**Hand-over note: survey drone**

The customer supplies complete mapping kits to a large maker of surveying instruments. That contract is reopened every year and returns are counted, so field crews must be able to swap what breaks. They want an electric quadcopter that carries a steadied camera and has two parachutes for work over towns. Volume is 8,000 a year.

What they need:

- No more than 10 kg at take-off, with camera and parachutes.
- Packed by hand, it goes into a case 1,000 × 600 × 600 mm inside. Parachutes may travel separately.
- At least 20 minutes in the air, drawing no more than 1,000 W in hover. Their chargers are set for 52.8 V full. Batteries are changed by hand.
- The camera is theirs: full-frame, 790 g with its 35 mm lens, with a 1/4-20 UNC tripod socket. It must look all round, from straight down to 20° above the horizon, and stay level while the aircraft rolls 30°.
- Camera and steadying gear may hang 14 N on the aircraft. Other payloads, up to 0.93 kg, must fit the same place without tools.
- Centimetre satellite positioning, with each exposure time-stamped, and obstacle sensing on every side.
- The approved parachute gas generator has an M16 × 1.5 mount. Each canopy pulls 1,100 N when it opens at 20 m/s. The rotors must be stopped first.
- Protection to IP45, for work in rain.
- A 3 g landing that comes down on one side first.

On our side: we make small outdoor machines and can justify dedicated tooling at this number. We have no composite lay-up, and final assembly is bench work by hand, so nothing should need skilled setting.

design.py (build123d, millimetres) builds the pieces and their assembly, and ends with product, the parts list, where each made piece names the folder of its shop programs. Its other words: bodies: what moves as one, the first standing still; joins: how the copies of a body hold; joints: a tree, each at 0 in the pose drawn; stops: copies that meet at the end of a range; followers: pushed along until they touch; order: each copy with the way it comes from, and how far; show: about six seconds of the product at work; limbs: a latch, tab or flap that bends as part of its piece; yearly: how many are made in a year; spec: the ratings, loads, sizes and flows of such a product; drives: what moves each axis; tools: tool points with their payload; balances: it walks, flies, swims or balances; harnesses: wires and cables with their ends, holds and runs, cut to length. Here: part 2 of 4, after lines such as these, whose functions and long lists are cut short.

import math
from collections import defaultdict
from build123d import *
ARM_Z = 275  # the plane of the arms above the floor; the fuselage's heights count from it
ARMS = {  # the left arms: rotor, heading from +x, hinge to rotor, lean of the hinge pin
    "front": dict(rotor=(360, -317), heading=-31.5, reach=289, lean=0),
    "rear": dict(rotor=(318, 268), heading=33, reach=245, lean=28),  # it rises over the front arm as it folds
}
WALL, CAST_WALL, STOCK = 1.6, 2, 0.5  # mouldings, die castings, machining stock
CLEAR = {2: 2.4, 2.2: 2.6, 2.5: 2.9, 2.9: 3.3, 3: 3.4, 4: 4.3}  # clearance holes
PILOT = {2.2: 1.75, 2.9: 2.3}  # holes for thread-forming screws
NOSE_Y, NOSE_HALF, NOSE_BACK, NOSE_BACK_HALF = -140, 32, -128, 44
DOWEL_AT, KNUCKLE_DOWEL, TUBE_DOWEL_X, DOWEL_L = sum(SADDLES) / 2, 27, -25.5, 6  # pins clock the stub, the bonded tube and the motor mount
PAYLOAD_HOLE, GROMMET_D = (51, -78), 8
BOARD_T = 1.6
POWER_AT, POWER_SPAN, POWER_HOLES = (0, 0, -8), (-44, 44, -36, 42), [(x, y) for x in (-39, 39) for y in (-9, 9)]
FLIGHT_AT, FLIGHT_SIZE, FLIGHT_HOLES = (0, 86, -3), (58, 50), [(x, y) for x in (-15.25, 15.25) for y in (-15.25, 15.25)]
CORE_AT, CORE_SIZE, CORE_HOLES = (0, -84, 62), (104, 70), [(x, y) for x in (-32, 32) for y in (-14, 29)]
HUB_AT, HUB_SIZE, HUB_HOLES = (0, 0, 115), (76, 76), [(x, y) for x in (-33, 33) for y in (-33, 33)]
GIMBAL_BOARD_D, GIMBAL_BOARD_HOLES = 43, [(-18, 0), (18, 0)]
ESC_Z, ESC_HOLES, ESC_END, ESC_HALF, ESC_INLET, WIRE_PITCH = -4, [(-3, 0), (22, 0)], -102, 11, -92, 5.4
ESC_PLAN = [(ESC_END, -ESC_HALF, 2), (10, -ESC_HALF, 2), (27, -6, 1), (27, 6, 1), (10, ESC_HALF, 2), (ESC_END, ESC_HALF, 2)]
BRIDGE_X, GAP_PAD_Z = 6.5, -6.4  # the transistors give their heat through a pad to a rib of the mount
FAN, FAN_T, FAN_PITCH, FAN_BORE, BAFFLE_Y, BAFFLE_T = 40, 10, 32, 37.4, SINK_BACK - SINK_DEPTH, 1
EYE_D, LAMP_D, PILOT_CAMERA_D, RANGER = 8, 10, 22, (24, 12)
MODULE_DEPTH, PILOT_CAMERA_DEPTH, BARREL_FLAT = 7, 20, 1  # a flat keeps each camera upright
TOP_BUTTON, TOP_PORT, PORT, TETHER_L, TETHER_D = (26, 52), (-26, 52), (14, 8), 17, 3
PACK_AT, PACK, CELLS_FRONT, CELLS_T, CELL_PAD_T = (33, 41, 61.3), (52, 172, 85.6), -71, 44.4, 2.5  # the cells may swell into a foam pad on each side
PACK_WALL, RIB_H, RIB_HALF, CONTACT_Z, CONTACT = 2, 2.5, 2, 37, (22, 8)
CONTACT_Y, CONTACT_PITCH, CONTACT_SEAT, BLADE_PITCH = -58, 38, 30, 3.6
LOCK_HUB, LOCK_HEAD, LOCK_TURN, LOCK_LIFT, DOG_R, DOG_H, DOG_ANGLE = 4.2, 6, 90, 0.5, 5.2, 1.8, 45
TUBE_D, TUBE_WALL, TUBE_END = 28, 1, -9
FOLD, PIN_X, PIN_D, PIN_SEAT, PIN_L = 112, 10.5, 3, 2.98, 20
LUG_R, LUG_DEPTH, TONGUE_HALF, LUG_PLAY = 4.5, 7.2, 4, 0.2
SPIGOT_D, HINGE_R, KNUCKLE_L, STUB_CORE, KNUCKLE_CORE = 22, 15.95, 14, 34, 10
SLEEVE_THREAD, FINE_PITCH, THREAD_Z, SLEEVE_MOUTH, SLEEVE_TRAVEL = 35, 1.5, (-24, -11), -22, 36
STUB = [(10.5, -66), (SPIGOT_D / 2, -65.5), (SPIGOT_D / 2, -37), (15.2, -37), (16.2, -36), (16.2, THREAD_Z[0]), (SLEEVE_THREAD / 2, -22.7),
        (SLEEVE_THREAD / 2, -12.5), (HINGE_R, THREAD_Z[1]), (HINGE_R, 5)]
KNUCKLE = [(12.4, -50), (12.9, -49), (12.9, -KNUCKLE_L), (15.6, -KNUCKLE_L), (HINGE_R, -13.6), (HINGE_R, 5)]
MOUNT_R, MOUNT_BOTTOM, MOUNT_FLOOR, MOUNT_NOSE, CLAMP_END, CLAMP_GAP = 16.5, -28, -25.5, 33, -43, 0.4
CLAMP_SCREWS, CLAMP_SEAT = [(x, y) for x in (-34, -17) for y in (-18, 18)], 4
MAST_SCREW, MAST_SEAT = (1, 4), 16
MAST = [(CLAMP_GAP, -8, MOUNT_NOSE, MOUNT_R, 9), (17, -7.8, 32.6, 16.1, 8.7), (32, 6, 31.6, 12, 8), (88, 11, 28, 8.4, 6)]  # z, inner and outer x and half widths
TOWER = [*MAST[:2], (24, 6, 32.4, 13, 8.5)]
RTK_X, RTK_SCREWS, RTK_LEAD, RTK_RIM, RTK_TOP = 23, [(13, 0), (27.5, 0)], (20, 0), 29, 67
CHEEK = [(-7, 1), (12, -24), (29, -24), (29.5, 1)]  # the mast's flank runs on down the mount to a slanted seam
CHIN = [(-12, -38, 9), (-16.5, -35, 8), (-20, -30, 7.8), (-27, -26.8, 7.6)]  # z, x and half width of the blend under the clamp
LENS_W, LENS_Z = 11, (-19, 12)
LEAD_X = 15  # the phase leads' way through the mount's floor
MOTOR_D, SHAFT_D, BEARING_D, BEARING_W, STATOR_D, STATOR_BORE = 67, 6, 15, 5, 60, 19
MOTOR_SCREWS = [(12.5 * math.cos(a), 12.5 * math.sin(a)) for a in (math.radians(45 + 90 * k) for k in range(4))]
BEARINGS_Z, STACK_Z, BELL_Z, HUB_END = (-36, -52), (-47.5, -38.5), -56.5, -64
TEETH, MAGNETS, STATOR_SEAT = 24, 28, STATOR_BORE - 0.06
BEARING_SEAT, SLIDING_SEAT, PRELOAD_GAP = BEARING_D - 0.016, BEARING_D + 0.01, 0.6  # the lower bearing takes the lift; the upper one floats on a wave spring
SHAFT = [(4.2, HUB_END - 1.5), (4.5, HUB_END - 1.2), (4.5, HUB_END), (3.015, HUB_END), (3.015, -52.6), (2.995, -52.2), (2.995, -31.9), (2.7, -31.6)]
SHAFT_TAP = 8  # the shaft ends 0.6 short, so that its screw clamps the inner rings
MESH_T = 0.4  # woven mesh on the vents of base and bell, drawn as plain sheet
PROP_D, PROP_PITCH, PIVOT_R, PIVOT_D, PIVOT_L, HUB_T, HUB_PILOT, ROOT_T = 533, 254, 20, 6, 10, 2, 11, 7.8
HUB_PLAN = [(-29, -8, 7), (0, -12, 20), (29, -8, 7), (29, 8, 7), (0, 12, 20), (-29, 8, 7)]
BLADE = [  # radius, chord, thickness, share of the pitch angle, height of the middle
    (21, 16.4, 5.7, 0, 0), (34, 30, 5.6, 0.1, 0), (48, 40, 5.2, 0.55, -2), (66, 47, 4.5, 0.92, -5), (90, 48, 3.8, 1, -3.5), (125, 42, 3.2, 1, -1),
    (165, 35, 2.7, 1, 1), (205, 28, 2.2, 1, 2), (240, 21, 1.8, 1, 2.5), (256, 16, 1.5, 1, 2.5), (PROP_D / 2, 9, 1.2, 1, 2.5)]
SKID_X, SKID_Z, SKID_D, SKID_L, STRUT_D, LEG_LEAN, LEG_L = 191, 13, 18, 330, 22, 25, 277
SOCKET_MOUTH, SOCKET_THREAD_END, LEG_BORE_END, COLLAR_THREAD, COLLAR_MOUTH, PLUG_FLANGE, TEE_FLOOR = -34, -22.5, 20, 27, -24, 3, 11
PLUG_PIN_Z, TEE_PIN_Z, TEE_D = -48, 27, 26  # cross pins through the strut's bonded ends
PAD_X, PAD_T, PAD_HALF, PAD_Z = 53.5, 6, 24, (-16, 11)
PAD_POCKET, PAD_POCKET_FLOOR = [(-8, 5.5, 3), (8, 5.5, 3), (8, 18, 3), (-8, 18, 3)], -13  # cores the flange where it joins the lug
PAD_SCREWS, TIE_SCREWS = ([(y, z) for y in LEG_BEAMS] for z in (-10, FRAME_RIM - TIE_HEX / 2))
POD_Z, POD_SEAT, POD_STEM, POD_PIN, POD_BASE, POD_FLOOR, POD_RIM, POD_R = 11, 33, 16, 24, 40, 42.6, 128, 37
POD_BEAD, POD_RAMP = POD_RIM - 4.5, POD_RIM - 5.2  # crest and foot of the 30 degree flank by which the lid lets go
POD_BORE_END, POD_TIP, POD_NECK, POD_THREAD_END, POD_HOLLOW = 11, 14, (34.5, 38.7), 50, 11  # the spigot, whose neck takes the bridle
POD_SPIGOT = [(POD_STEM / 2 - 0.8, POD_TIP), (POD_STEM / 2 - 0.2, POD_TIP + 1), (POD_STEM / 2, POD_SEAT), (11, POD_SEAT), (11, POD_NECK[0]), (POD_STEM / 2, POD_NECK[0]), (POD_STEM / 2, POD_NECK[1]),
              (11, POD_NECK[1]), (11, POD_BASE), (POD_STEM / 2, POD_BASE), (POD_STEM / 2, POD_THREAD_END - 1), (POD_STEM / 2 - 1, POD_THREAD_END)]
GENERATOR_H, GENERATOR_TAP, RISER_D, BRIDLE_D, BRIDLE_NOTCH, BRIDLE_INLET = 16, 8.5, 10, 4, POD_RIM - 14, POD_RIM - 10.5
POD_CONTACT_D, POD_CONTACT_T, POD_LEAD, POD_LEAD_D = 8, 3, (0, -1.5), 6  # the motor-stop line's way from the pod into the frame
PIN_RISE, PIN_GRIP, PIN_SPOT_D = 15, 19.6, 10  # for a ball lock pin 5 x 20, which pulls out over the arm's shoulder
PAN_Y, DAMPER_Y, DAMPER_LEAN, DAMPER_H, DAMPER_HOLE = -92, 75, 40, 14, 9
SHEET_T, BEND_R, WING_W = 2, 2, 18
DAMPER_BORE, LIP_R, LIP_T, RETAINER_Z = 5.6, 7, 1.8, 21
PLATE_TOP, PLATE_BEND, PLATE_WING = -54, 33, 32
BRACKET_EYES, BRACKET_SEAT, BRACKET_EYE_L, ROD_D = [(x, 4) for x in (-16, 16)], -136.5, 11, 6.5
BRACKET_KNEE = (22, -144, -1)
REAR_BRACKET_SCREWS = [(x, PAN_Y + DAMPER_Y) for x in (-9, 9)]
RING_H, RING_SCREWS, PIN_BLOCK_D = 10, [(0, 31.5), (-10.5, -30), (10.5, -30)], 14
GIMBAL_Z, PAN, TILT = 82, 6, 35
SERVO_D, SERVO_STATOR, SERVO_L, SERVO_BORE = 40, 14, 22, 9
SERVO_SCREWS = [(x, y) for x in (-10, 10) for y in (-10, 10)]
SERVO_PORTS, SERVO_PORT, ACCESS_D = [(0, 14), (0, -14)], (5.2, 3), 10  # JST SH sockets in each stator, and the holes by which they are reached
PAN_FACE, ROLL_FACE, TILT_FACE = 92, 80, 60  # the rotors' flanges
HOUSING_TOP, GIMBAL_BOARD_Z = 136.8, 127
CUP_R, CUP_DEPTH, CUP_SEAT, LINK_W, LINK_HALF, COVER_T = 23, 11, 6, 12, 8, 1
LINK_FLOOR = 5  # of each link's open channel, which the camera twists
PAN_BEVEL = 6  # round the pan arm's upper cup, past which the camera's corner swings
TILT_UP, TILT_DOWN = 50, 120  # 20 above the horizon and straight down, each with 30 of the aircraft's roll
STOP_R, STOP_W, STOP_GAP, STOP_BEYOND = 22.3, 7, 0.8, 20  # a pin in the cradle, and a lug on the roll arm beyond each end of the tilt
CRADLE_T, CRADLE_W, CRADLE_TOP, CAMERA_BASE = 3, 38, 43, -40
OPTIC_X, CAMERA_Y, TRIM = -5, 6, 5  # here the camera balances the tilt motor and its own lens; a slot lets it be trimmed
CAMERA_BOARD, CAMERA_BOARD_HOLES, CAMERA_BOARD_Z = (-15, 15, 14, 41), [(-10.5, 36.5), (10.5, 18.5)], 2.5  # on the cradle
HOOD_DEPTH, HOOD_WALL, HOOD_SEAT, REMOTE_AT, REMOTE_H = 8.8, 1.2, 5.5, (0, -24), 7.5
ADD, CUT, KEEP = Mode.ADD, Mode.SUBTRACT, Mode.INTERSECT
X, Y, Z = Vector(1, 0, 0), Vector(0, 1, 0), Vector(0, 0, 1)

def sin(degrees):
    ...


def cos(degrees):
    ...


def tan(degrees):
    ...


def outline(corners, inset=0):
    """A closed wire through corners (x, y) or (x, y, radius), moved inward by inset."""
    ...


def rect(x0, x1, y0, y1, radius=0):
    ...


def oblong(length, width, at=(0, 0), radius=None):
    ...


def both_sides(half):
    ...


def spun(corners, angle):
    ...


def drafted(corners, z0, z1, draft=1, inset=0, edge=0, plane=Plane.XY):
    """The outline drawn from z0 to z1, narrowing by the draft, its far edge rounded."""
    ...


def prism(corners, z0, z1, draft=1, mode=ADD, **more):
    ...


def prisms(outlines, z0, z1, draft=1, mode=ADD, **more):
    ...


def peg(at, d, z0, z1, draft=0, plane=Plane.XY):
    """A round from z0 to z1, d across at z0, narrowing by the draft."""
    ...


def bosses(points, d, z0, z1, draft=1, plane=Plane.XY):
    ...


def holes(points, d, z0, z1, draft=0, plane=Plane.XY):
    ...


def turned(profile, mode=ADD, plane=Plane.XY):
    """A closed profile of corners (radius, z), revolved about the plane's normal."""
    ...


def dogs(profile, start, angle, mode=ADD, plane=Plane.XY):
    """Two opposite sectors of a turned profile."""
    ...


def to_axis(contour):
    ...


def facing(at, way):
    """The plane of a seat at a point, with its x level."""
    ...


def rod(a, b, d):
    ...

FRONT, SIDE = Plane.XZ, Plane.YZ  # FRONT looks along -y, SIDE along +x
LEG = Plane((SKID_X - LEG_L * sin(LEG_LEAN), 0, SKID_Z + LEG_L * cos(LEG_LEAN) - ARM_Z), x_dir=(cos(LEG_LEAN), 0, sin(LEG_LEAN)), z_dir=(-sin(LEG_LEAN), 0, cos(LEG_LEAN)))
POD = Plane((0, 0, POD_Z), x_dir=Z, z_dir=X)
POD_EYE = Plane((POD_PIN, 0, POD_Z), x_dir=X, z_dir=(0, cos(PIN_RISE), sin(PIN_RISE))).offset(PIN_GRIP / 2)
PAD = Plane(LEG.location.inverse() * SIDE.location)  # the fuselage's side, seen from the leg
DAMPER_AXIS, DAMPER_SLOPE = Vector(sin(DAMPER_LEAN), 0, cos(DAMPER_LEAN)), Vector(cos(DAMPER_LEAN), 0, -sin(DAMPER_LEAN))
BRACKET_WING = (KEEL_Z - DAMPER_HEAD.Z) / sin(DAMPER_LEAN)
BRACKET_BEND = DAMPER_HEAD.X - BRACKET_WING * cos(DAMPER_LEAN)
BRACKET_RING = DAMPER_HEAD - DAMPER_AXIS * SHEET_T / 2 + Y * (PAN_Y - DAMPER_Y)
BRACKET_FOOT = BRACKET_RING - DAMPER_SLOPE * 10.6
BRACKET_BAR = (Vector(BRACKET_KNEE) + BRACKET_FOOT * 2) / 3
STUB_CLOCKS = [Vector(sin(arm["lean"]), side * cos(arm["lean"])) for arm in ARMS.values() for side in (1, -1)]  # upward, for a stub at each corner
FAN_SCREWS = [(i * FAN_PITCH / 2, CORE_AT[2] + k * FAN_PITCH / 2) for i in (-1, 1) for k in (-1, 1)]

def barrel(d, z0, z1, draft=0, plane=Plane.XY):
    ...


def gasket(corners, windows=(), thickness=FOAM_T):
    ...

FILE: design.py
def make_battery_lock():
    """A bar that lies across both packs; two dogs on the spine stop its quarter turn, and two ridges must climb over them against the spring to leave either end."""
    with BuildPart() as part:
        prism(oblong(48, 11.6), 0, 8, 2, edge=2)
        bosses([(0, 0)], 13, 0, 8.5, 2)
        prisms([oblong(14, 7, (x, 0)) for x in (-14.5, 14.5)], 0, 5.8, 2, CUT)
        holes([(0, 0)], 9.8, 9, LOCK_HUB, 2)
        holes([(0, 0)], 4.2, 0, LOCK_HUB)
        dogs(rect(1, DOG_R + 0.3, 0, DOG_H + 0.3), 89.5 - DOG_ANGLE / 2 - LOCK_TURN, DOG_ANGLE + LOCK_TURN + 1, CUT)
        for turn in (90, 270):
            prism(both_sides([(0.05, DOG_H - LOCK_LIFT), (1.8, DOG_H + LOCK_LIFT)]), 2.4, DOG_R + 0.5, 0, plane=SIDE.rotated((0, 0, turn - LOCK_TURN / 2)))
    return part.part


def bare_board(corners, screw_holes, d):
    with BuildPart() as part:
        prism(corners, 0, BOARD_T, 0)
        holes(screw_holes, d, 0, BOARD_T)
    return part.part


def make_power_board():
    return bare_board(rect(*POWER_SPAN, 3), POWER_HOLES, 2.7)


def make_flight_controller():
    return bare_board(oblong(*FLIGHT_SIZE, radius=3), FLIGHT_HOLES, 3.2)


def make_core_board():
    return bare_board(oblong(*CORE_SIZE, radius=3), CORE_HOLES, 2.7)


def make_sensor_hub():
    return bare_board(oblong(*HUB_SIZE, radius=3), HUB_HOLES, 2.7)


def make_speed_controller():
    with BuildPart() as part:
        prism(ESC_PLAN, 0, BOARD_T, 0)
        holes(ESC_HOLES, 2.2, 0, BOARD_T)
        holes([(LEAD_X, k * WIRE_PITCH) for k in (-1, 0, 1)] + [(ESC_INLET, k * WIRE_PITCH / 2) for k in (-1, 1)], 1.75, 0, BOARD_T)
    return part.part


def make_camera_board():
    return bare_board(rect(*CAMERA_BOARD, 3), CAMERA_BOARD_HOLES, 2.2)


def make_gimbal_board():
    with BuildPart() as part:
        bosses([(0, 0)], GIMBAL_BOARD_D, 0, BOARD_T, 0)
        holes(GIMBAL_BOARD_HOLES, 2.2, 0, BOARD_T)
    return part.part


# Arms


def hinge_half(contour, slots, depth):
    """A round body below its abutment face, sloped behind the pin to fold, with lugs between the slots."""
    prism([(-20, contour[0][1]), (22, contour[0][1]), (22, -(22 - PIN_X) * tan(FOLD / 2)), (PIN_X, 0), (-20, 0)], -20, 20, 0, plane=FRONT)
    lean = 0.15
    prism([(PIN_X - LUG_R - lean, -9), (PIN_X + LUG_R + lean, -9), (PIN_X + LUG_R - lean / 2, LUG_R, 4.4), (PIN_X - LUG_R + lean / 2, LUG_R, 4.4)], -20, 20, 0, plane=FRONT)
    turned(to_axis(contour), KEEP)
    gaps, widen = [rect(3, 24, *slot) for slot in slots], -6 * tan(0.7)
    prisms(gaps, 6, -LUG_DEPTH, 0.7, CUT, inset=widen)
    for gap in [rect(-20, PIN_X - LUG_R - 0.6, -20, 20), *gaps]:
        add(drafted(gap, 6, -depth, 0.7, inset=widen) & peg((0, 0), 27.4, 1, -depth, 1.5), mode=CUT)


def make_hinge_stub(cast=False):
    raw = [(11.4, -66.5), (12.1, -37.5), (16.7, -37.5), (17, -24.5), (17.8, -23.5), (18, -17), (17.8, -11.5), (16.7, -10), (16.3, 5)]
    with BuildPart() as part:
        hinge_half(raw if cast else STUB, [(TONGUE_HALF, 20), (-20, -TONGUE_HALF)], STUB_CORE)
        holes([(0, 0)], 17.4, -67, -STUB_CORE, 1.5)
        if not cast:
            holes([(PIN_X, 0)], PIN_D + 0.03, -12, 12, plane=FRONT)
            for way in STUB_CLOCKS:
                holes([(0, 0)], PIN_D + 0.1, 0, SPIGOT_D, plane=facing((0, 0, DOWEL_AT), way))
    return part.part


def make_knuckle(cast=False):
    """Built with its spigot toward -z."""
    fork = TONGUE_HALF + LUG_PLAY
    raw = [(13.2, -50.5), (13.8, -14.5), (16.7, -14.5), (16.3, 5)]
    with BuildPart() as part:
        hinge_half(raw if cast else KNUCKLE, [(-fork, fork), (PIN_L / 2, 20), (-20, -PIN_L / 2)], KNUCKLE_CORE)
        holes([(0, 0)], 23, -51, -KNUCKLE_CORE, 1.2)
        if not cast:
            holes([(PIN_X, 0)], PIN_SEAT, -12, 12, plane=FRONT)
            for way in STUB_CLOCKS:
                holes([(0, 0)], PIN_SEAT, 0, TUBE_D, plane=facing((0, 0, -KNUCKLE_DOWEL), way))
    return part.part


def flutes(count, radius, width, z0, z1):
    prisms([spun(rect(radius, radius + 4, -width / 2, width / 2), 360 * k / count) for k in range(count)], z0, z1, 0.6, CUT)


def nut_bore(d, end, mouth, cast):
    """An inside thread from its run-out to its mouth; it is moulded at the minor diameter."""
    minor = d / 2 - 0.54 * FINE_PITCH
    return [(minor, end), (minor + 0.13, mouth)] if cast else [(minor, end), (d / 2, end), (d / 2, mouth)]


def make_lock_sleeve(cast=False):
    bore = nut_bore(SLEEVE_THREAD, THREAD_Z[1], SLEEVE_MOUTH, cast)
    with BuildPart() as part:
        turned([(20.2, SLEEVE_MOUTH), (19.5, 13, 2), (16, 19), (14.25, 19), (14.2, KNUCKLE_L), (HINGE_R + 0.1, KNUCKLE_L), (HINGE_R + 0.35, -8), (bore[0][0] - 0.05, -8.5), *bore])
        flutes(12, 18, 3, 20, -12)
    return part.part


def tip_plan(inner, outer, wide, narrow, radius=2):
    shoulder = max(8, inner + 5)
    return [(inner, -wide, radius), (shoulder, -wide, 6), (outer, -narrow, 2.5), (outer, narrow, 2.5), (shoulder, wide, 6), (inner, wide, radius)]


def lens_notch(z0, z1):
    return drafted(rect(MOUNT_NOSE - 5, MOUNT_NOSE + 2, -LENS_W / 2, LENS_W / 2), z0, z1, 0.6, inset=-0.25)


def clamp_half(side, end):
    """Half the round of the tube clamp, with the collar at its mouth."""
    for radius, x0, x1 in ((MOUNT_R - 0.2, CLAMP_END + 1, end), (MOUNT_R + 0.4, CLAMP_END, CLAMP_END + 4)):
        add(peg((0, 0), 2 * radius, x0 - 1, x1 + 1, plane=SIDE) & drafted(rect(x0, x1, -20, 20), side * CLAMP_GAP, side * 20))


def make_motor_mount(cast=False):
    """A tub for the speed controller, with the lower half of the tube clamp."""
    tub = tip_plan(-27, MOUNT_NOSE, MOUNT_R, MAST[0][4], 5)
    with BuildPart() as part:
        prism(tub, -CLAMP_GAP, MOUNT_BOTTOM, 1.2)
        add(drafted(tub, -CLAMP_GAP, MOUNT_BOTTOM, 1.2, inset=-0.4) & drafted(CHEEK, -20, 20, 0, plane=FRONT))
        add(Solid.make_loft([Pos(0, 0, z) * outline(rect(x, -25.5, -half, half, 0.5)) for z, x, half in CHIN], ruled=True))
        clamp_half(-1, -22)
        prisms([oblong(8.6, 12, (x, y - math.copysign(1.7, y)), 2.8) for x, y in CLAMP_SCREWS], -CLAMP_GAP, -11, 1.5, edge=1.5)
        prism(tub, 0, MOUNT_FLOOR, 1.2, CUT, inset=1.8)
        prism(rect(-19, -15, -15.6, 15.6), MOUNT_FLOOR - 1, -CLAMP_GAP, 1.5)
        prisms([rect(MAST_SCREW[0] - 4, MAST_SCREW[0] + 4, s * 11.2, s * 15.1, 0.8) for s in (-1, 1)], MOUNT_FLOOR - 1, 8, 0.7)
        bosses(ESC_HOLES, 5.8, MOUNT_FLOOR - 1, ESC_Z, 1.2)
        holes([(0, 0)], TUBE_D, CLAMP_END - 1, TUBE_END, plane=SIDE)
        prisms([rect(BRIDGE_X - 4.1, BRIDGE_X - 0.9, -12.5, 12.5), rect(BRIDGE_X - 2.5, BRIDGE_X + 3.8, -1.6, 1.6, 0.8)], MOUNT_FLOOR - 1, GAP_PAD_Z, 1.2)
        holes([(LEAD_X, 0)], GROMMET_D, MOUNT_FLOOR, MOUNT_BOTTOM, 2)
        add(lens_notch(1, LENS_Z[0]), mode=CUT)
        if not cast:
            holes(MOTOR_SCREWS, CLEAR[3], MOUNT_FLOOR + 1, MOUNT_BOTTOM)
            holes(CLAMP_SCREWS, 3, 0, -12)
            holes(ESC_HOLES, 2, ESC_Z, ESC_Z - 6)
            holes([MAST_SCREW], 2.5, -MOUNT_R, MOUNT_R, plane=FRONT)
    return part.part


def make_clamp_cap(cast=False):
    with BuildPart() as part:
        clamp_half(1, MAST[0][1] - 2 * CLAMP_GAP)
        prisms([oblong(9.4, 15, (x, y - math.copysign(2.8, y))) for x, y in CLAMP_SCREWS], CLAMP_GAP, 12, 1.5)
        holes([(0, 0)], TUBE_D, CLAMP_END - 1, 0, plane=SIDE)
        holes(CLAMP_SCREWS, 6.4, 13, CLAMP_SEAT, 1.5)
        holes(CLAMP_SCREWS, CLEAR[3] + 0.2, CLAMP_SEAT, 0, 2)
        if not cast:
            holes([(TUBE_DOWEL_X, 0)], PIN_SEAT, MOUNT_R, 0)
    return part.part


def make_tip_seal():
    """It lies on the tub's rim under cap and mast, and arches over the tube between them"""
    half, joint = CLAMP_GAP + 0.12, MAST[0][1] - CLAMP_GAP
    rim = tip_plan(-27, *MAST[0][2:])
    with BuildPart() as part:
        prism(rim, -half, half, 0)
        prism(rim, -half, half, 0, CUT, inset=1.7)
        prisms([rect(-16, joint + 2, s * TUBE_D / 2, s * 15) for s in (-1, 1)], -half, half, 0)
        turned(rect(TUBE_D / 2 + 0.05, MOUNT_R - 0.2, joint - 0.8, joint + 0.7), plane=SIDE)
        prism(rect(-15, MOUNT_NOSE + 1, -20, 20), -half, 20, 0, KEEP)
        add(lens_notch(1, -1), mode=CUT)
    return part.part


def make_board_steady():
    """A rubber ring that holds the speed controller's free end in the tube; z runs outward from that end"""
    with BuildPart() as part:
        turned([(9.6, -2), (TUBE_D / 2 - TUBE_WALL - 0.6, -2), (TUBE_D / 2 - TUBE_WALL + 0.1, 0), (TUBE_D / 2 - TUBE_WALL + 0.15, 4), (9.7, 4)])
        prism(rect(-ESC_HALF, ESC_HALF, ESC_Z + 0.05, ESC_Z + BOARD_T - 0.05), 0, 4, 0, CUT)
    return part.part


def make_arm_tube(end):
    with BuildPart() as part:
        turned(rect(TUBE_D / 2 - TUBE_WALL, TUBE_D / 2, KNUCKLE_L - ARMS[end]["reach"], TUBE_END), plane=SIDE)
        holes([(TUBE_DOWEL_X, 0), (KNUCKLE_DOWEL - ARMS[end]["reach"], 0)], PIN_D + 0.1, TUBE_D, 0)
    return part.part


def mast_body(rows, inset):
    top = rows[-1][0]
    return Solid.make_loft([Pos(0, 0, min(z, top - inset)) * outline(tip_plan(*sizes), inset) for z, *sizes in rows], ruled=True)


def mast_hollows(rows):
    return [mast_body(rows, WALL), peg((0, 0), 25, rows[0][1] - 1, rows[0][1] + 3, 0, SIDE), lens_notch(-1, LENS_Z[1])]


def mast_screw_pins(side):
    return peg(MAST_SCREW, 5.2, side * 19, side * MAST_SEAT, 1, FRONT) + peg(MAST_SCREW, CLEAR[2.5], side * 19, side * 13, 0, FRONT)


def tip_cover(rows):
    """The hollow cover on an arm's tip, open toward the tube and notched for the lamp."""
    add(mast_body(rows, 0))
    add(mast_hollows(rows), mode=CUT)
    add([mast_screw_pins(side) for side in (-1, 1)], mode=CUT)


def make_radio_mast():
    with BuildPart() as part:
        tip_cover(MAST)
        fillet(part.edges().group_by(Axis.Z)[-1], 1.5)
    return part.part


def make_rtk_tower():
    top = TOWER[-1][0]
    with BuildPart() as part:
        tip_cover(TOWER)
        bosses(RTK_SCREWS, 4.6, top - 1, top - 6)
        holes(RTK_SCREWS, PILOT[2.2], top, top - 7)
        holes([RTK_LEAD], 6, top, top - 3)
    return part.part


def make_radome_dish():
    base = TOWER[-1][0]
    with BuildPart() as part:
        turned([(0, base), (19, base, 2), (24, RTK_RIM - 1), (24, RTK_RIM), (22.3, RTK_RIM), (22, RTK_RIM + 2), (20.9, RTK_RIM + 2), (20.8, RTK_RIM - 1.4), (18.4, base + WALL),
                (14.2, base + WALL), (14, RTK_RIM + 1), (12.8, RTK_RIM + 1), (12.6, base + WALL), (0, base + WALL)])
        holes([(x - RTK_X, y) for x, y in RTK_SCREWS], CLEAR[2.2], base, base + WALL)
        holes([(RTK_LEAD[0] - RTK_X, 0)], 6, base, base + WALL)
    return part.part


def make_radome():
    with BuildPart() as part:
        turned([(24, RTK_RIM), (19.5, RTK_TOP, 3), (0, RTK_TOP), (0, RTK_TOP - WALL), (18.1, RTK_TOP - WALL, 1.4), (24 - WALL, RTK_RIM)])
    return part.part


def make_lamp_lens():
    """z looks outward along the arm."""
    with BuildPart() as part:
        prism(rect(-LENS_W / 2, LENS_W / 2, *LENS_Z, 0.8), MOUNT_NOSE - 2.8, MOUNT_NOSE + 0.1, 0)
        prism(rect(-LENS_W / 2, LENS_W / 2, *LENS_Z, 0.8), MOUNT_NOSE + 0.1, MOUNT_NOSE + 2.4, 8, inset=-1.5, edge=1.4)
        prism(rect(-LENS_W / 2, LENS_W / 2, *LENS_Z, 2.4), MOUNT_NOSE - 2.8, MOUNT_NOSE + 0.6, 2, CUT, inset=WALL)
        prisms([oblong(LENS_W - 1, 4, (0, sum(LENS_Z) / 2 + 6 * k), 1) for k in range(-2, 3)], MOUNT_NOSE + 2.4, MOUNT_NOSE + 2.8, 45)
    return part.part


def make_motor_base(cast=False):
    """A vented plate with the tube that carries both bearings and the stator."""
    stock, top, (upper, lower) = STOCK * cast, MOUNT_BOTTOM, BEARINGS_Z
    seat, sliding, tube, lean, shoulder = BEARING_SEAT / 2 - stock, SLIDING_SEAT / 2 - stock, STATOR_SEAT / 2 + stock, 0.3 * cast, upper - PRELOAD_GAP + stock
    with BuildPart() as part:
        turned([(0, top + stock), (30.5, top + stock), (33 + stock, top - 3), (33 + stock + lean, top - 7.5), (31.4, top - 7.5), (31.2, top - 3.8, 1), (29.6, top - 2.2, 1), (10.9, top - 2.2, 1),
                (10.5, STACK_Z[1] - stock), (tube + lean, STACK_Z[1] - stock), (tube, lower + 0.4), (tube - 0.4, lower - stock), (0, lower - stock)])
        bosses(MOTOR_SCREWS, 7, top - 1, top - 7.5, 2)
        turned([(0, top + 1), (sliding, top + 1), (sliding - lean, shoulder), (6.3, shoulder), (6, lower + BEARING_W - stock), (seat - lean, lower + BEARING_W - stock), (seat, lower - 1), (0, lower - 1)], CUT)
        prisms([spun([(21, -3.6, 1.5), (28.5, -5.6, 1.5), (28.5, 5.6, 1.5), (21, 3.6, 1.5)], 30 * k + 15) for k in range(12)] + [oblong(6.6, 13, (LEAD_X, 0))], top + 1, top - 2.3, 3, CUT)
        if not cast:
            holes(MOTOR_SCREWS, 3, top, top - 7.5)
    return part.part


def make_motor_bell(cast=False):
    stock, lean, seat = STOCK * cast, 0.2 * cast, BEARINGS_Z[1]
    pivots = [(-PIVOT_R, 0), (PIVOT_R, 0)]
    with BuildPart() as part:
        turned([(0, HUB_END - stock), (HUB_PILOT / 2 + stock, HUB_END - stock), (HUB_PILOT / 2 + stock + lean, BELL_Z - stock), (31 + lean, BELL_Z - stock), (MOTOR_D / 2 + stock, BELL_Z + 2.5 - lean),
                (MOTOR_D / 2 + stock, seat + stock), (31.95 + stock, seat + stock), (31.95 + stock, seat + 2.5), (30.4, seat + 2.5), (30.1, BELL_Z + 2.5, 1), (6.4, BELL_Z + 2.5, 1), (4.3, seat - 0.6), (4.2, seat + stock), (0, seat + stock)])
        bosses(pivots, 9, BELL_Z + 1, seat + 1.5, 3)
        prisms([spun([(11, -1.8, 1.5), (27, -8.4, 2.5), (27, 8.4, 2.5), (11, 1.8, 1.5)], a + b) for a in (0, 180) for b in (45, 90, 135)], BELL_Z + 3, BELL_Z - 1, 3, CUT)
        holes([(0, 0)], 5, seat + 1, HUB_END - 1, 2)
        if not cast:
            holes([(0, 0)], SHAFT_D, seat, HUB_END)
            holes(pivots, 4, seat + 2, BELL_Z)
    return part.part


def make_motor_shaft():
    with BuildPart() as part:
        turned(to_axis(SHAFT))
        holes([(0, 0)], 3, SHAFT[-1][1], SHAFT[-1][1] - SHAFT_TAP)
    return part.part


def make_hub_plate():
    with BuildPart() as part:
        prism(HUB_PLAN, 0, HUB_T, 0)
        holes([(0, 0)], HUB_PILOT + 0.2, 0, HUB_T)
        holes([(-PIVOT_R, 0), (PIVOT_R, 0)], CLEAR[4], 0, HUB_T)
    return part.part


def blade_sections():
    """Each section's plane, whose x runs along the chord to the leading edge, with its chord and thickness."""
    for radius, chord, thickness, share, height in BLADE:
        angle = share * math.degrees(math.atan(PROP_PITCH / (2 * math.pi * radius)))
        yield Plane((radius - PIVOT_R, 0, height), x_dir=(0, cos(angle), sin(angle)), z_dir=X), chord, thickness, share


def airfoil(chord, thickness, camber):
    land, stations = 0.45, ((0, 0), (0.04, 0.45), (0.14, 0.83), (0.32, 1), (0.55, 0.83), (0.8, 0.43), (1, 0))
    upper, lower = ([Vector(chord * (0.5 - u), 4 * camber * chord * u * (1 - u) + side * (land + full * (thickness / 2 - land))) for u, full in stations] for side in (1, -1))
    steps = [math.sqrt(u) for u, _ in stations]
    return Wire([Edge.make_spline(upper, parameters=steps), Edge.make_line(upper[-1], lower[-1]), Edge.make_spline(lower, parameters=steps), Edge.make_line(lower[0], upper[0])])


def make_blade_ccw():
    with BuildPart() as part:
        loft([plane.location * Face(airfoil(chord, thickness, 0.03 * share)) for plane, chord, thickness, share in blade_sections()])
        turned([(0, -ROOT_T / 2), (6.2, -ROOT_T / 2), (8.4, -2.4), (8.6, 0), (8.4, 2.4), (6.2, ROOT_T / 2), (0, ROOT_T / 2)], plane=Plane.XY.rotated((0, 0, 180)))
        holes([(0, 0)], PIVOT_D + 0.2, -ROOT_T, ROOT_T)
    return part.part


def make_blade_cw():
    blade = make_blade_ccw()
    with BuildPart() as part:
        add(blade)
        mirror(about=Plane.XZ, mode=Mode.REPLACE)
    return part.part


# Legs and parachute pods

LEG_KEY = [(-10, -7.5, 5), (8, -7.5, 1.4), (8, 7.5, 1.4), (-10, 7.5, 5)]  # a square-flanked taper keeps the skid in line


def make_leg_socket(cast=False):
    """A lug with a flange for the frame, a threaded mouth for the leg and a bore for the pod."""
    thread = COLLAR_THREAD / 2
    middle, half = sum(PAD_Z) / 2, (PAD_Z[1] - PAD_Z[0]) / 2
    with BuildPart() as part:
        turned([(0, SOCKET_MOUTH), (thread - 1, SOCKET_MOUTH), (thread, SOCKET_MOUTH + 1), (thread, -20), (14, -19), (14, 23.5, 9), (0, 24.5)])
        turned([(0, 0), (11.5, 0), (10.6, POD_SEAT), (0, POD_SEAT)], plane=POD)
        turned([(0, PAD_X + 1), (half - 0.5, PAD_X + 1), (half - 3.5, PAD_X + 15), (0, PAD_X + 18)], plane=PAD.shift_origin(PAD.from_local_coords((0, middle - 0.3, 0))))
        split(bisect_by=PAD.offset(PAD_X + 1), keep=Keep.TOP)
        for end in (-PAD_HALF, PAD_HALF):
            prism(rect(PAD_X - 1, PAD_X + PAD_T + 0.9, *PAD_Z), 0, end, 1.5, plane=Plane(LEG.location.inverse() * FRONT.location))
        prism(LEG_KEY, SOCKET_MOUTH, LEG_BORE_END, 0.6, CUT, edge=0.8)
        prism(PAD_POCKET, PAD_POCKET_FLOOR - 9, PAD_POCKET_FLOOR, 3, CUT, edge=1.5, plane=Plane.YZ)
        holes([(0, 0)], POD_STEM + 0.25, POD_SEAT, POD_BORE_END, 0.6, POD)
        if not cast:
            split(bisect_by=PAD.offset(PAD_X), keep=Keep.TOP)
            holes(PAD_SCREWS + TIE_SCREWS, CLEAR[3], PAD_X, PAD_X + PAD_T, plane=PAD)
            holes(PAD_SCREWS + TIE_SCREWS, 7, PAD_X + PAD_T, PAD_X + PAD_T + 1, plane=PAD)
            holes([POD_LEAD], POD_LEAD_D, PAD_X, PAD_X + 12, plane=PAD)
            holes([(0, 0)], POD_CONTACT_D, POD_BORE_END, 0, plane=POD)
            holes([(0, 0)], 5.1, 0, -PIN_GRIP, plane=POD_EYE)
            for seat, outside in ((0, 3), (-PIN_GRIP, -PIN_GRIP - 3)):
                holes([(0, 0)], PIN_SPOT_D, seat, outside, plane=POD_EYE)
    return part.part


def make_leg_plug(cast=False):
    seat = SOCKET_MOUTH - PLUG_FLANGE
    with BuildPart() as part:
        bosses([(0, 0)], 24.6, SOCKET_MOUTH, seat, 1)
        prism(LEG_KEY, SOCKET_MOUTH, -2, 0.6, inset=0.07, edge=0.7)
        bosses([(0, 0)], STRUT_D - 2 * TUBE_WALL - 0.2, seat, seat - 28, 0.55)
        holes([(0, 0)], 15, seat - 28, seat - 1, 1.5)
        holes([(-1, 0)], 11, -2, seat - 1, 1.5)
        if not cast:
            holes([(0, PLUG_PIN_Z)], PIN_SEAT, -STRUT_D / 2, STRUT_D / 2, plane=FRONT)
    return part.part


def make_strut():
    """z runs up from the socket's head."""
    with BuildPart() as part:
        turned(rect(STRUT_D / 2 - TUBE_WALL, STRUT_D / 2, TEE_FLOOR - LEG_L, SOCKET_MOUTH - PLUG_FLANGE))
        holes([(0, PLUG_PIN_Z), (0, TEE_PIN_Z - LEG_L)], PIN_D + 0.1, -STRUT_D, STRUT_D, plane=FRONT)
    return part.part


def make_leg_collar(cast=False):
    seat = SOCKET_MOUTH - PLUG_FLANGE
    with BuildPart() as part:
        turned([(16, COLLAR_MOUTH), (15.8, seat - 0.5, 1), (13.5, seat - 3), (11.25, seat - 3), (11.2, seat), (12.6, seat), *nut_bore(COLLAR_THREAD, SOCKET_MOUTH, COLLAR_MOUTH, cast)])
        flutes(10, 15.2, 3, seat - 4, -27)
    return part.part


def make_tee(cast=False):
    """z runs up the strut from the skid's axis."""
    with BuildPart() as part:
        turned([(0, 0), (10.5, 0), (13.4, 12, 6), (TEE_D / 2, 40), (0, 40)])
        turned([(0, -24), (10.8, -24), (11.6, 0), (10.8, 24), (0, 24)], plane=FRONT)
        holes([(0, 0)], STRUT_D + 0.6, 40, TEE_FLOOR, 0.55)
        for end in (-24, 24):
            holes([(0, 0)], SKID_D + 0.5, end, 0, 0.55, FRONT)
        if not cast:
            holes([(0, TEE_PIN_Z)], PIN_D - 0.1, -TEE_D, TEE_D, plane=FRONT)
    return part.part


def make_skid_cap():
    with BuildPart() as part:
        turned([(SKID_D / 2 - 0.2, -18), (11, -18), (SKID_Z, -14, 4), (SKID_Z, 4, 4), (0, 4), (0, 0), (SKID_D / 2 - 0.2, 0)])
    return part.part


def make_pod_spigot():
    """It carries the canopy's pull from its neck into the socket, and screws into the gas generator through the can's floor"""
    with BuildPart() as part:
        turned([(POD_HOLLOW / 2, POD_TIP), *POD_SPIGOT, (POD_HOLLOW / 2, POD_THREAD_END)])
        holes([(0, POD_PIN)], 5.2, -POD_STEM, POD_STEM, plane=FRONT)
    return part.part


def bridle_notch():
    return drafted(oblong(7, BRIDLE_D + 0.8, (POD_R - 1, 0), 0), POD_RIM + 1, BRIDLE_NOTCH)

def make_pod_can():
    """The bridle lifts out of the notch in its rim, so the can bears none of the canopy's pull."""
    with BuildPart() as part:
        turned([(POD_STEM / 2 + 0.05, POD_BASE), (14, POD_BASE), (POD_R - 2, POD_BASE + 5, 8), (POD_R, POD_RAMP), (POD_R + 0.4, POD_BEAD), (POD_R + 0.4, POD_RIM - 3), (POD_R - 0.2, POD_RIM),
                (POD_R - 1.6, POD_RIM), (POD_R - 3.5, POD_BASE + 6.8, 6.5), (14, POD_FLOOR), (POD_STEM / 2 + 0.15, POD_FLOOR)])
        add(bridle_notch(), mode=CUT)
    return part.part


def make_pod_lid():
    """It snaps over the can's bead, and the canopy throws it off."""
    with BuildPart() as part:
        turned([(0, POD_RIM + 6), (POD_R + 2, POD_RIM + 3, 3), (POD_R + 2.2, POD_RIM - 8), (POD_R + 0.6, POD_RIM - 8), (POD_R + 0.05, POD_RIM - 5.6), (POD_R + 0.05, POD_RAMP), (POD_R + 0.5, POD_BEAD + 0.1),
                (POD_R + 0.4, POD_RIM), (POD_R - 1.5, POD_RIM), (POD_R - 2, POD_RIM + 1.5), (0, POD_RIM + 4.3)])
    return part.part


# Damped mount and gimbal

SETBACK = (BEND_R + SHEET_T) * tan(DAMPER_LEAN / 2)  # from a bend's sharp corner to the start of its radius
PLATE_HALF = [(0, -40, 14), (18, -DAMPER_Y - WING_W / 2, 6), (PLATE_BEND - SETBACK, -DAMPER_Y - WING_W / 2), (PLATE_BEND - SETBACK, -DAMPER_Y + WING_W / 2), (25, -DAMPER_Y + WING_W / 2, 3), (16, -36, 6), (29, -20, 8)]
PLATE_HALF += [(c[0], -c[1], *c[2:]) for c in reversed(PLATE_HALF)]
PLATE_PLAN = PLATE_HALF + [(-c[0], -c[1], *c[2:]) for c in PLATE_HALF[1:-1]]


def wings(bend, reach, places):
    """Tabs folded down from a sheet whose top is z = 0, each with an eye for a damper."""
    for turn in (0, 180):
        for y in places:
            root = Rot(0, 0, turn) * Pos(bend - SETBACK, y, 0)
            revolve(root * SIDE.location * Face(outline(rect(-WING_W / 2, WING_W / 2, -SHEET_T, 0))), Axis((0, 0, -SHEET_T - BEND_R), Y).located(root), DAMPER_LEAN)
            slope = Plane(root * Pos(SETBACK, 0, 0) * Rot(0, DAMPER_LEAN, 0))
            prism(rect(SETBACK, reach, -WING_W / 2, WING_W / 2), 0, -SHEET_T, 0, plane=slope)
            bosses([(reach, 0)], WING_W, 0, -SHEET_T, 0, slope)
            holes([(reach, 0)], DAMPER_HOLE, 0, -SHEET_T, plane=slope)


def make_damper_plate():
    with BuildPart() as part:
        prism(PLATE_PLAN, 0, -SHEET_T, 0)
        wings(PLATE_BEND, PLATE_WING, (-DAMPER_Y, DAMPER_Y))
        holes(RING_SCREWS, CLEAR[2.5], 0, -SHEET_T)
        holes([(0, 0)], PIN_BLOCK_D + 0.1, 0, -SHEET_T)
    return part.part


def make_rear_bracket():
    with BuildPart() as part:
        prism(oblong(2 * (BRACKET_BEND - SETBACK), WING_W, radius=0), 0, -SHEET_T, 0)
        wings(BRACKET_BEND, BRACKET_WING, (0,))
        holes([(x, 0) for x, _ in REAR_BRACKET_SCREWS], CLEAR[3], 0, -SHEET_T)
    return part.part


def make_front_bracket(cast=False):
    """An A-frame of rods from the nose to the two front dampers."""
    knee, (eye_x, eye_z) = Vector(BRACKET_KNEE), BRACKET_EYES[1]
    ring = Plane(BRACKET_RING, x_dir=DAMPER_SLOPE, z_dir=DAMPER_AXIS)
    with BuildPart() as part:
        turned([(0, -BRACKET_SEAT), (3.2, -BRACKET_SEAT), (3.3, -NOSE_Y + 0.6), (4.4, -NOSE_Y + 0.6), (4.6, -knee.Y), (4.4, BRACKET_EYE_L - BRACKET_SEAT), (0, BRACKET_EYE_L - BRACKET_SEAT)],
               plane=Plane((eye_x, 0, eye_z), x_dir=Z, z_dir=-Y))
        rod((eye_x, knee.Y, eye_z), knee, ROD_D - 0.5)
        rod(knee, BRACKET_FOOT, ROD_D)
        with Locations(knee, BRACKET_FOOT):
            Sphere(ROD_D / 2 + 0.2, rotation=(90, 0, 0))
        rod((0, BRACKET_BAR.Y, BRACKET_BAR.Z), BRACKET_BAR, ROD_D - 1.5)
        turned([(0, -1.15), (9.5, -0.85), (9.5, 0.85), (0, 1.15)], plane=ring)
        holes([(eye_x, eye_z)], CLEAR[3] + 0.3, -BRACKET_SEAT, BRACKET_EYE_L - BRACKET_SEAT, 1, FRONT)
        if not cast:
            holes([(0, 0)], DAMPER_HOLE, -2, 2, plane=ring)
        mirror(about=Plane.YZ)
    return part.part


def make_damper():
    """A hollow ball with a lipped neck at each end."""
    neck = DAMPER_HOLE / 2
    half = [(DAMPER_BORE / 2, -SHEET_T - LIP_T), (LIP_R - 1, -SHEET_T - LIP_T), (LIP_R, -SHEET_T - 0.8), (LIP_R, -SHEET_T), (neck, -SHEET_T), (neck, 0), (6, 0)]
    with BuildPart() as part:
        turned([*half, (9.6, DAMPER_H / 2, 9), *((r, DAMPER_H - z) for r, z in reversed(half))])
    return part.part


def make_damper_pin():
    """It stands in the damper's lower neck and runs free through the upper one; head and retainer are wider than the eyes, and catch the gimbal if the rubber lets go."""
    head, tip = -SHEET_T - LIP_T, DAMPER_H + SHEET_T + 14
    return make_round([(5.4, head - 2), (6.2, head), (DAMPER_BORE / 2 + 0.2, head), (DAMPER_BORE / 2 + 0.1, -0.5), (1.8, 1), (1.5, tip - 1), (1.1, tip)])


BAYONET, BAYONET_TURN, LEAD_IN = (0, 120, 225), -45, 1  # three lugs that enter one way only, the turn that frees them, the chamfer of rim and mouth
LATCH, LATCH_THREAD, LATCH_STROKE = FRONT.offset(33).shift_origin((0, -33, -6.5)), 8, 3
LATCH_Z = ARM_Z + PLATE_TOP - SHEET_T + LATCH.origin.Z - GIMBAL_Z


def bayonet_slots():
    return [drafted(spun(rect(20, 27.4, -7, 7, 1), a + BAYONET_TURN), 0, -RING_H) for a in BAYONET]


def make_payload_ring(cast=False):
    """The bayonet socket under the damper plate, whose underside is z = 0."""
    with BuildPart() as part:
        bosses([(0, 0)], 59, 0, -RING_H, 2)
        bosses(RING_SCREWS, 7, 0, -RING_H, 2)
        prism(rect(-5.4, 5.4, LATCH.origin.Y, -26.2, 1), 0, -RING_H - 1, 1.5)
        holes([(0, 0)], 54.8, 0, -3.2, 2)
        holes([(0, 0)], 49.4, 0, -RING_H, 1)
        holes([(0, 0)], 49.1 + 2 * LEAD_IN, -RING_H, 2 * LEAD_IN - RING_H, 45)
        add(bayonet_slots(), mode=CUT)
        prisms([spun(rect(25, 27.6, 6.1, 9.4), a) for a in BAYONET], -3.2, 0, 2)  # stops, at which the pins stand on their lands
        if not cast:
            holes(RING_SCREWS, 2.5, 0, -RING_H)
            holes([(0, 0)], 5, 0, -12, plane=LATCH)
    return part.part


def make_pan_housing(cast=False):
    """It holds the pan motor below its floor and the gimbal's board above it."""
    floor, top = PAN_FACE + SERVO_L, HOUSING_TOP
    with BuildPart() as part:
        for end in (top, top - 3):
            prisms([spun(rect(22.8, 26.4, -6, 6), a) for a in BAYONET], top - LEAD_IN, end, 2)
        turned([(0, top), (26.7 - LEAD_IN, top), (26.7, top - LEAD_IN), (26.6, top - 3), (0, top - 3)], KEEP)
        turned([(22.3, top), (24.4 - LEAD_IN, top), (24.4, top - LEAD_IN), (23.6, PAN_FACE + 1), (21.8, PAN_FACE + 1), (21.2, floor, 0.8), (7, floor), (7.1, floor + CAST_WALL), (21.9, floor + CAST_WALL, 1)])
        prisms([oblong(8, 6, (x + math.copysign(1, x), y)) for x, y in GIMBAL_BOARD_HOLES], floor + 1, GIMBAL_BOARD_Z, 1.5)
        holes(SERVO_SCREWS, CLEAR[3] + 0.1, floor + CAST_WALL, floor, 2)
        holes(SERVO_PORTS[1:], 8.5, floor + CAST_WALL, floor, 2)
        if not cast:
            holes(GIMBAL_BOARD_HOLES, 2, GIMBAL_BOARD_Z, GIMBAL_BOARD_Z - 7)
            holes([(0, LATCH_Z)], PIN_D + 0.1, 21.5, 26, plane=FRONT)
    return part.part


PAN_LINK, ROLL_LINK = (PAN_FACE, ROLL_FACE + SERVO_L, 52), (ROLL_FACE, TILT_FACE + SERVO_L, 55)  # rotor's flange on y, stator's seat on x, knee


def link_plan(rotor, stator, knee, start=15):
    """The bent channel between a link's two cups."""
    top, back = rotor - 0.5, stator + CUP_DEPTH - 0.5
    return [(start, top), (knee + 3, top, 16), (back, 34, 16), (back, start), (back - LINK_W, start), (back - LINK_W, 30, 6), (knee - 3, top - LINK_W + 2, 6), (start, top - LINK_W + 2)]


def link_screws(rotor, stator, knee):
    """The cover's screws stand on the inner wall of the slanted stretch."""
    a, b = (Vector(*c[:2]) for c in link_plan(rotor, stator, knee)[5:7])
    return [tuple(a + (b - a) * f - Z.cross((b - a).normalized()) * 3)[:2] for f in (0.15, 0.85)]


def link_cups(rotor, stator):
    """Each cup's plane looks from the motor's seat toward the motor, with the length of its skirt."""
    return (Plane((0, rotor, 0), x_dir=-X, z_dir=Y), -0.3), (Plane((stator, 0, 0), x_dir=-Y, z_dir=-X), SERVO_STATOR - 1)


def cup_corner(r, z, radius, bevel):
    return [(r, z + bevel, radius), (r - bevel, z, radius)] if bevel > 0 else [(r, z, radius)]


def cup_room(skirt, bevel):
    return [(0, skirt + 1), (CUP_R - 1.8, skirt + 1), *cup_corner(CUP_R - 2.5, 3 - CUP_DEPTH, 1, bevel - CAST_WALL), (0, 2 - CUP_DEPTH)]


def link_hollows(sizes):
    """The cable channel, and the slots above it where it breaks into the cups."""
    corners = link_plan(*sizes, start=14)
    return [drafted(corners, LINK_HALF, LINK_FLOOR - LINK_HALF, 1.5, inset=1.6), drafted(corners, LINK_HALF, CUP_R + 1, -1.5, inset=1.6)]


def cover_plan(sizes):
    return link_plan(*sizes, start=CUP_R - 1.2)


def gimbal_link(sizes, cast, bevels=(0, 0), stops=()):
    cups = link_cups(*sizes[:2])
    with BuildPart() as part:
        prism(link_plan(*sizes), 0, LINK_HALF, 1.5)
        prism(link_plan(*sizes), 0, -LINK_HALF, 1.5)
        for (plane, skirt), bevel in zip(cups, bevels):
            turned([(0, skirt), (CUP_R, skirt), *cup_corner(CUP_R, 0.6 - CUP_DEPTH, 1.6, bevel), (0, -CUP_DEPTH)], plane=plane)
            turned(cup_room(skirt, bevel), CUT, plane)
            bosses(SERVO_SCREWS, 8, 2 - CUP_DEPTH, 0, 2, plane)
        seat, rim = cups[1]
        for angle in stops:
            lug = drafted(spun(rect(CUP_R - 1.8, CUP_R + 1, -STOP_W / 2, STOP_W / 2), angle), rim, SERVO_L - STOP_GAP, 2, plane=seat)
            add(lug & peg((0, 0), 2 * CUP_R, rim, SERVO_L, 0, seat))
        add(link_hollows(sizes), mode=CUT)
        bosses(link_screws(*sizes), 5, 1 - LINK_HALF, LINK_HALF, 1)
        if not cast:
            holes(link_screws(*sizes), 2, LINK_HALF, LINK_HALF - 7)
            for plane, _ in cups:
                holes(SERVO_SCREWS, CLEAR[3], 0, -CUP_DEPTH, plane=plane)
                holes(SERVO_SCREWS, 6, -CUP_SEAT, -CUP_DEPTH, plane=plane)
            holes(SERVO_PORTS, ACCESS_D, -CUP_SEAT, -CUP_DEPTH, plane=cups[1][0])
    return part.part


def make_pan_arm(cast=False):
    return gimbal_link(PAN_LINK, cast, bevels=(PAN_BEVEL, 0))


def make_roll_arm(cast=False):
    """Its two lugs keep the camera from being turned right round, which would wind up the lead in the tilt motor's shaft."""
    return gimbal_link(ROLL_LINK, cast, stops=(270 + TILT_UP + STOP_BEYOND, 270 - TILT_DOWN - STOP_BEYOND))


def link_cover(sizes):
    with BuildPart() as part:
        prism(cover_plan(sizes), 0, COVER_T, 0)
        holes(link_screws(*sizes), CLEAR[2], 0, COVER_T)
    return part.part


def make_pan_arm_cover():
    return link_cover(PAN_LINK)


def make_roll_arm_cover():
    return link_cover(ROLL_LINK)


CRADLE = Plane((TILT_FACE - CRADLE_T, 0, 0), x_dir=-Y, z_dir=-X)  # the upright's inner face
CAMERA_SLOT = oblong(6.6 + 2 * TRIM, 6.6, (OPTIC_X, CAMERA_Y))  # for the 1/4-20 UNC tripod screw


def make_camera_cradle():
    inner, under, half = TILT_FACE - CRADLE_T, CAMERA_BASE - CRADLE_T, CRADLE_W / 2
    with BuildPart() as part:
        prism([(OPTIC_X, under), (TILT_FACE, under, 4 + CRADLE_T), (TILT_FACE, 0), (inner, 0), (inner, CAMERA_BASE, 4), (OPTIC_X, CAMERA_BASE)], -half, half, 0, plane=FRONT)
        prism(both_sides([(half, 0), (half, CRADLE_TOP, 6)]), 0, -CRADLE_T, 0, plane=CRADLE)
        bosses([(OPTIC_X, 0)], CRADLE_W, under, CAMERA_BASE, 0)
        for points, d in ((SERVO_SCREWS, CLEAR[3]), ([(0, 0)], SERVO_BORE), (CAMERA_BOARD_HOLES, 2), ([(0, -STOP_R)], PIN_SEAT)):
            holes(points, d, 0, -CRADLE_T, plane=CRADLE)
        prism(CAMERA_SLOT, under, CAMERA_BASE, 0, CUT)
    return part.part


HOOD = rect(CAMERA_BOARD[0] - 1.7, CAMERA_BOARD[1] + 1.7, -6.8, CAMERA_BOARD[3] + 1.7, 4.5)


def hood_room():
    """The hollow, and the notch at which the camera's two leads plug in."""
    depth = HOOD_DEPTH - HOOD_WALL
    return [drafted(HOOD, 0, depth, inset=HOOD_WALL, edge=0.4), drafted(rect(CAMERA_BOARD[1] - 1, CAMERA_BOARD[1] + 3, 23.5, 37), 0, depth - 0.4)]


def make_camera_board_cover():
    with BuildPart() as part:
        prism(HOOD, 0, HOOD_DEPTH, edge=1.5)
        add(hood_room(), mode=CUT)
        bosses(CAMERA_BOARD_HOLES, 6.4, HOOD_DEPTH - 0.5, CAMERA_BOARD_Z + BOARD_T)
        holes(CAMERA_BOARD_HOLES, 4.4, HOOD_DEPTH, HOOD_SEAT, 1)
        holes(CAMERA_BOARD_HOLES, CLEAR[2], HOOD_SEAT, 0)
    return part.part


# Bought parts


def hex_socket(top, across, depth):
    prism([spun([(across / 2 / cos(30), 0)], 60 * k)[0] for k in range(6)], top, top - depth, 0, CUT)


def make_cap_screw(d, length):
    head, key = {2: (3.8, 1.5), 2.5: (4.5, 2), 3: (5.5, 2.5)}[d]
    with BuildPart() as part:
        turned(to_axis([(d * 0.38, -length), (d / 2, d * 0.12 - length), (d / 2, 0), (head / 2, 0), (head / 2, d * 0.9), (head / 2 - d * 0.1, d)]))
        hex_socket(d, key, d * 0.55)
    return part.part


def make_button_screw(d, length):
    head, height, key = {2.5: (4.7, 1.4, 1.5), 3: (5.7, 1.65, 2), 4: (7.6, 2.2, 2.5), 6.35: (11.1, 3.4, 4)}[d]
    with BuildPart() as part:
        turned(to_axis([(d * 0.38, -length), (d / 2, d * 0.12 - length), (d / 2, 0), (head / 2, 0), (head / 2, height * 0.15), (head * 0.455, height * 0.4), (key * 0.62, height)]))
        hex_socket(height, key, height * 0.65)
    return part.part


def make_tapping_screw(d, length):
    head, height = {2.2: (4.2, 1.8), 2.9: (5.5, 2.4)}[d]
    with BuildPart() as part:
        turned(to_axis([(d * 0.1, -length), (d / 2, d * 0.8 - length), (d / 2, 0), (head / 2, 0), (head / 2, height * 0.58), (head / 3, height)]))
        for angle in (0, 90):
            prism(spun(oblong(head / 2, 0.6, radius=0), angle), height, height / 2, 0, CUT)
    return part.part


def make_shoulder_screw():
    with BuildPart() as part:
        turned(to_axis([(1.5, -11), (1.5, -6), (2, -6), (2, 0), (3.5, 0), (3.5, 3)]))
        hex_socket(3, 2, 2)
    return part.part


def make_ring(bore, outside, length):
    """Washers, sleeves, bearing rings and tubes; wave springs are drawn flat at their fitted height"""
    with BuildPart() as part:
        with BuildSketch():
            Circle(outside / 2)
            Circle(bore / 2, mode=CUT)
        extrude(amount=length)
    return part.part


def make_lock_spring():
    """Five discs face to face, drawn as one: 26 N as fitted, 39 N on the detent"""
    discs, sheet = 5, 0.2
    rims = [((2.1, 4)[(k + 1) % 2], k * (LOCK_HEAD - LOCK_HUB) / discs) for k in range(discs + 1)]
    with BuildPart() as part:
        for low, high in zip(rims, rims[1:]):
            turned([low, high, *((r, z + sheet) for r, z in (high, low))])
    return part.part


def make_round(contour):
    with BuildPart() as part:
        turned(to_axis(contour))
    return part.part


def make_pin(length):
    return make_round([(1.2, 0), (PIN_D / 2, 0.3), (PIN_D / 2, length - 0.3), (1.2, length)])


def make_stator():
    bottom, top = STACK_Z
    with BuildPart() as part:
        turned(rect(STATOR_BORE / 2, 19, bottom, top))
        tooth = [(18, -1.1), (28.8, -1.1), (28.8, -3), (STATOR_D / 2 - 0.15, -3), (STATOR_D / 2, 0), (STATOR_D / 2 - 0.15, 3), (28.8, 3), (28.8, 1.1), (18, 1.1)]
        prisms([spun(tooth, 360 * k / TEETH) for k in range(TEETH)], bottom, top, 0)
    return part.part


def make_winding():
    """A coil on each tooth, and the ring of links between them."""
    bottom, top = STACK_Z
    with BuildPart() as part:
        prisms([spun([(19.4, -2.2), (28.6, -3.3), (28.6, 3.3), (19.4, 2.2)], 360 * k / TEETH) for k in range(TEETH)], bottom - 2, top + 2, 0)
        prisms([spun(rect(18, 29, -1.1, 1.1), 360 * k / TEETH) for k in range(TEETH)], bottom, top, 0, CUT)
        turned(rect(13, 20, top + 0.1, top + 1.6))
    return part.part


def make_magnet_ring():
    with BuildPart() as part:
        turned(rect(32, MOTOR_D / 2, BEARINGS_Z[1], MOUNT_BOTTOM - 8.3))
        prisms([spun(rect(STATOR_D / 2 + 0.4, 32.2, -2.8, 2.8), 360 * k / MAGNETS) for k in range(MAGNETS)], STACK_Z[0] - 0.5, STACK_Z[1] + 0.5, 0)
    return part.part


def make_bell_mesh():
    """It lies on the bell's floor, round the hub and the propeller's two bosses."""
    return gasket(oblong(57, 57), [oblong(d, d, at) for d, at in ((16, (0, 0)), (9.6, (-PIVOT_R, 0)), (9.6, (PIVOT_R, 0)))], MESH_T)


def make_lens_module(d, length, bezel):
    """A camera in a round barrel, whose bezel seats on z = 0."""
    with BuildPart() as part:
        add(barrel(d, 0, -length))
        turned([(0, 0), (bezel / 2, 0), (bezel / 2, 1.2), (d * 0.42, 1.2), (d * 0.36, 0.3), (d * 0.2, 0.3 + d * 0.07, d * 0.3), (0, 0.3 + d * 0.07)])
    return part.part


def make_ranger():
    with BuildPart() as part:
        prism(oblong(*RANGER), 0, -MODULE_DEPTH, 0)
        prism(oblong(*RANGER), 0, 1, 0, inset=-1.2)
        holes([(-6, 0), (6, 0)], 9.5, 1, -1, 15)
    return part.part


def make_service_port():
    with BuildPart() as part:
        prism(oblong(*PORT), 0, -MODULE_DEPTH, 0)
        prism(oblong(*PORT), 0, 0.8, 0, inset=-1.2)
        prism(oblong(8.34, 2.56), 0.8, -5.4, 0, CUT)  # USB-C receptacle
    return part.part


def make_fan():
    with BuildPart() as part:
        prism(oblong(FAN, FAN, radius=3), 0, FAN_T, 0)
        holes([(0, 0)], FAN_BORE, 0, FAN_T)
        holes([(x, z - CORE_AT[2]) for x, z in FAN_SCREWS], 3.5, 0, FAN_T)
        bosses([(0, 0)], 21, 0, 2, 0)
        prisms([spun(rect(9, 19.4, -1, 1), 120 * k + 90) for k in range(3)], 0, 2, 0)
    return part.part


def make_fan_rotor():
    with BuildPart() as part:
        bosses([(0, 0)], 21, 2, FAN_T - 0.5, 0)
        add([Rot(0, 0, 360 * k / 7) * Pos(0, 0, 6) * Rot(35, 0, 0) * drafted(rect(9, 17.8, -4.5, 4.5), -0.4, 0.4, 0) for k in range(7)])
    return part.part


def make_block(length, width, z0, z1, radius):
    with BuildPart() as part:
        prism(oblong(length, width, radius=radius), z0, z1, 0)
    return part.part


def make_cell_pack():
    with BuildPart() as part:
        for side in (-1, 1):
            prism(rect(CELLS_FRONT, PACK[1] / 2 - 2.6, -40.2, 40.2, 7), 0, side * CELLS_T / 2, 0, edge=4)
    return part.part


def make_battery_plug():
    """z looks forward from the pack's front face; two collars hold it in the case's notch."""
    with BuildPart() as part:
        prism(oblong(*CONTACT, radius=1), -5, 14, 0)
        prism(oblong(*CONTACT, radius=1), 14, 15, 30)
        for z in (-PACK_WALL - 1.5, 0):
            prism(oblong(*CONTACT, radius=1), z, z + 1.2, 0, inset=-2)
        slots = [oblong(1, 5, (BLADE_PITCH * k, 0), 0) for k in range(-2, 3)]
        prisms(slots, 15, 9, 0, CUT)
        prisms(slots, 15, 14, 30, CUT, inset=-0.5)
    return part.part


def make_contact_block():
    with BuildPart() as part:
        prism(oblong(29, 12, radius=1), 0, 14, 0)
        prism(oblong(CONTACT_PITCH + 7, 8), 0, 3, 0)
        mouth = oblong(CONTACT[0] + 0.3, CONTACT[1] + 0.3, (0, CONTACT_Z - CONTACT_SEAT), 1)
        prism(mouth, -6, 2, 0, CUT, plane=FRONT)
        prism(mouth, -6, -4.5, 30, CUT, inset=-0.7, plane=FRONT)
        prisms([oblong(0.9, 4.6, (BLADE_PITCH * k, CONTACT_Z - CONTACT_SEAT), 0) for k in range(-2, 3)], -3.5, 2, 0, plane=FRONT)
        holes([(k * CONTACT_PITCH / 2, 0) for k in (-1, 1)], CLEAR[2.5], 0, 3)
    return part.part


def make_latch_body():
    with BuildPart() as part:
        turned([(PIN_D / 2, -LATCH_THREAD), (2.5, -LATCH_THREAD), (2.5, 0), (4, 0), (4, 2), (1, 2), (1, LATCH_STROKE - 4), (PIN_D / 2, LATCH_STROKE - 4)])
    return part.part


def make_latch_pin():
    tip = 0.3 - LATCH_THREAD - LATCH_STROKE
    return make_round([(1, tip), (PIN_D / 2 - 0.02, tip + 0.5), (PIN_D / 2 - 0.02, -4), (0.98, -4), (0.98, 2), (3.5, 2), (4.5, 4), (4.5, 6, 1)])
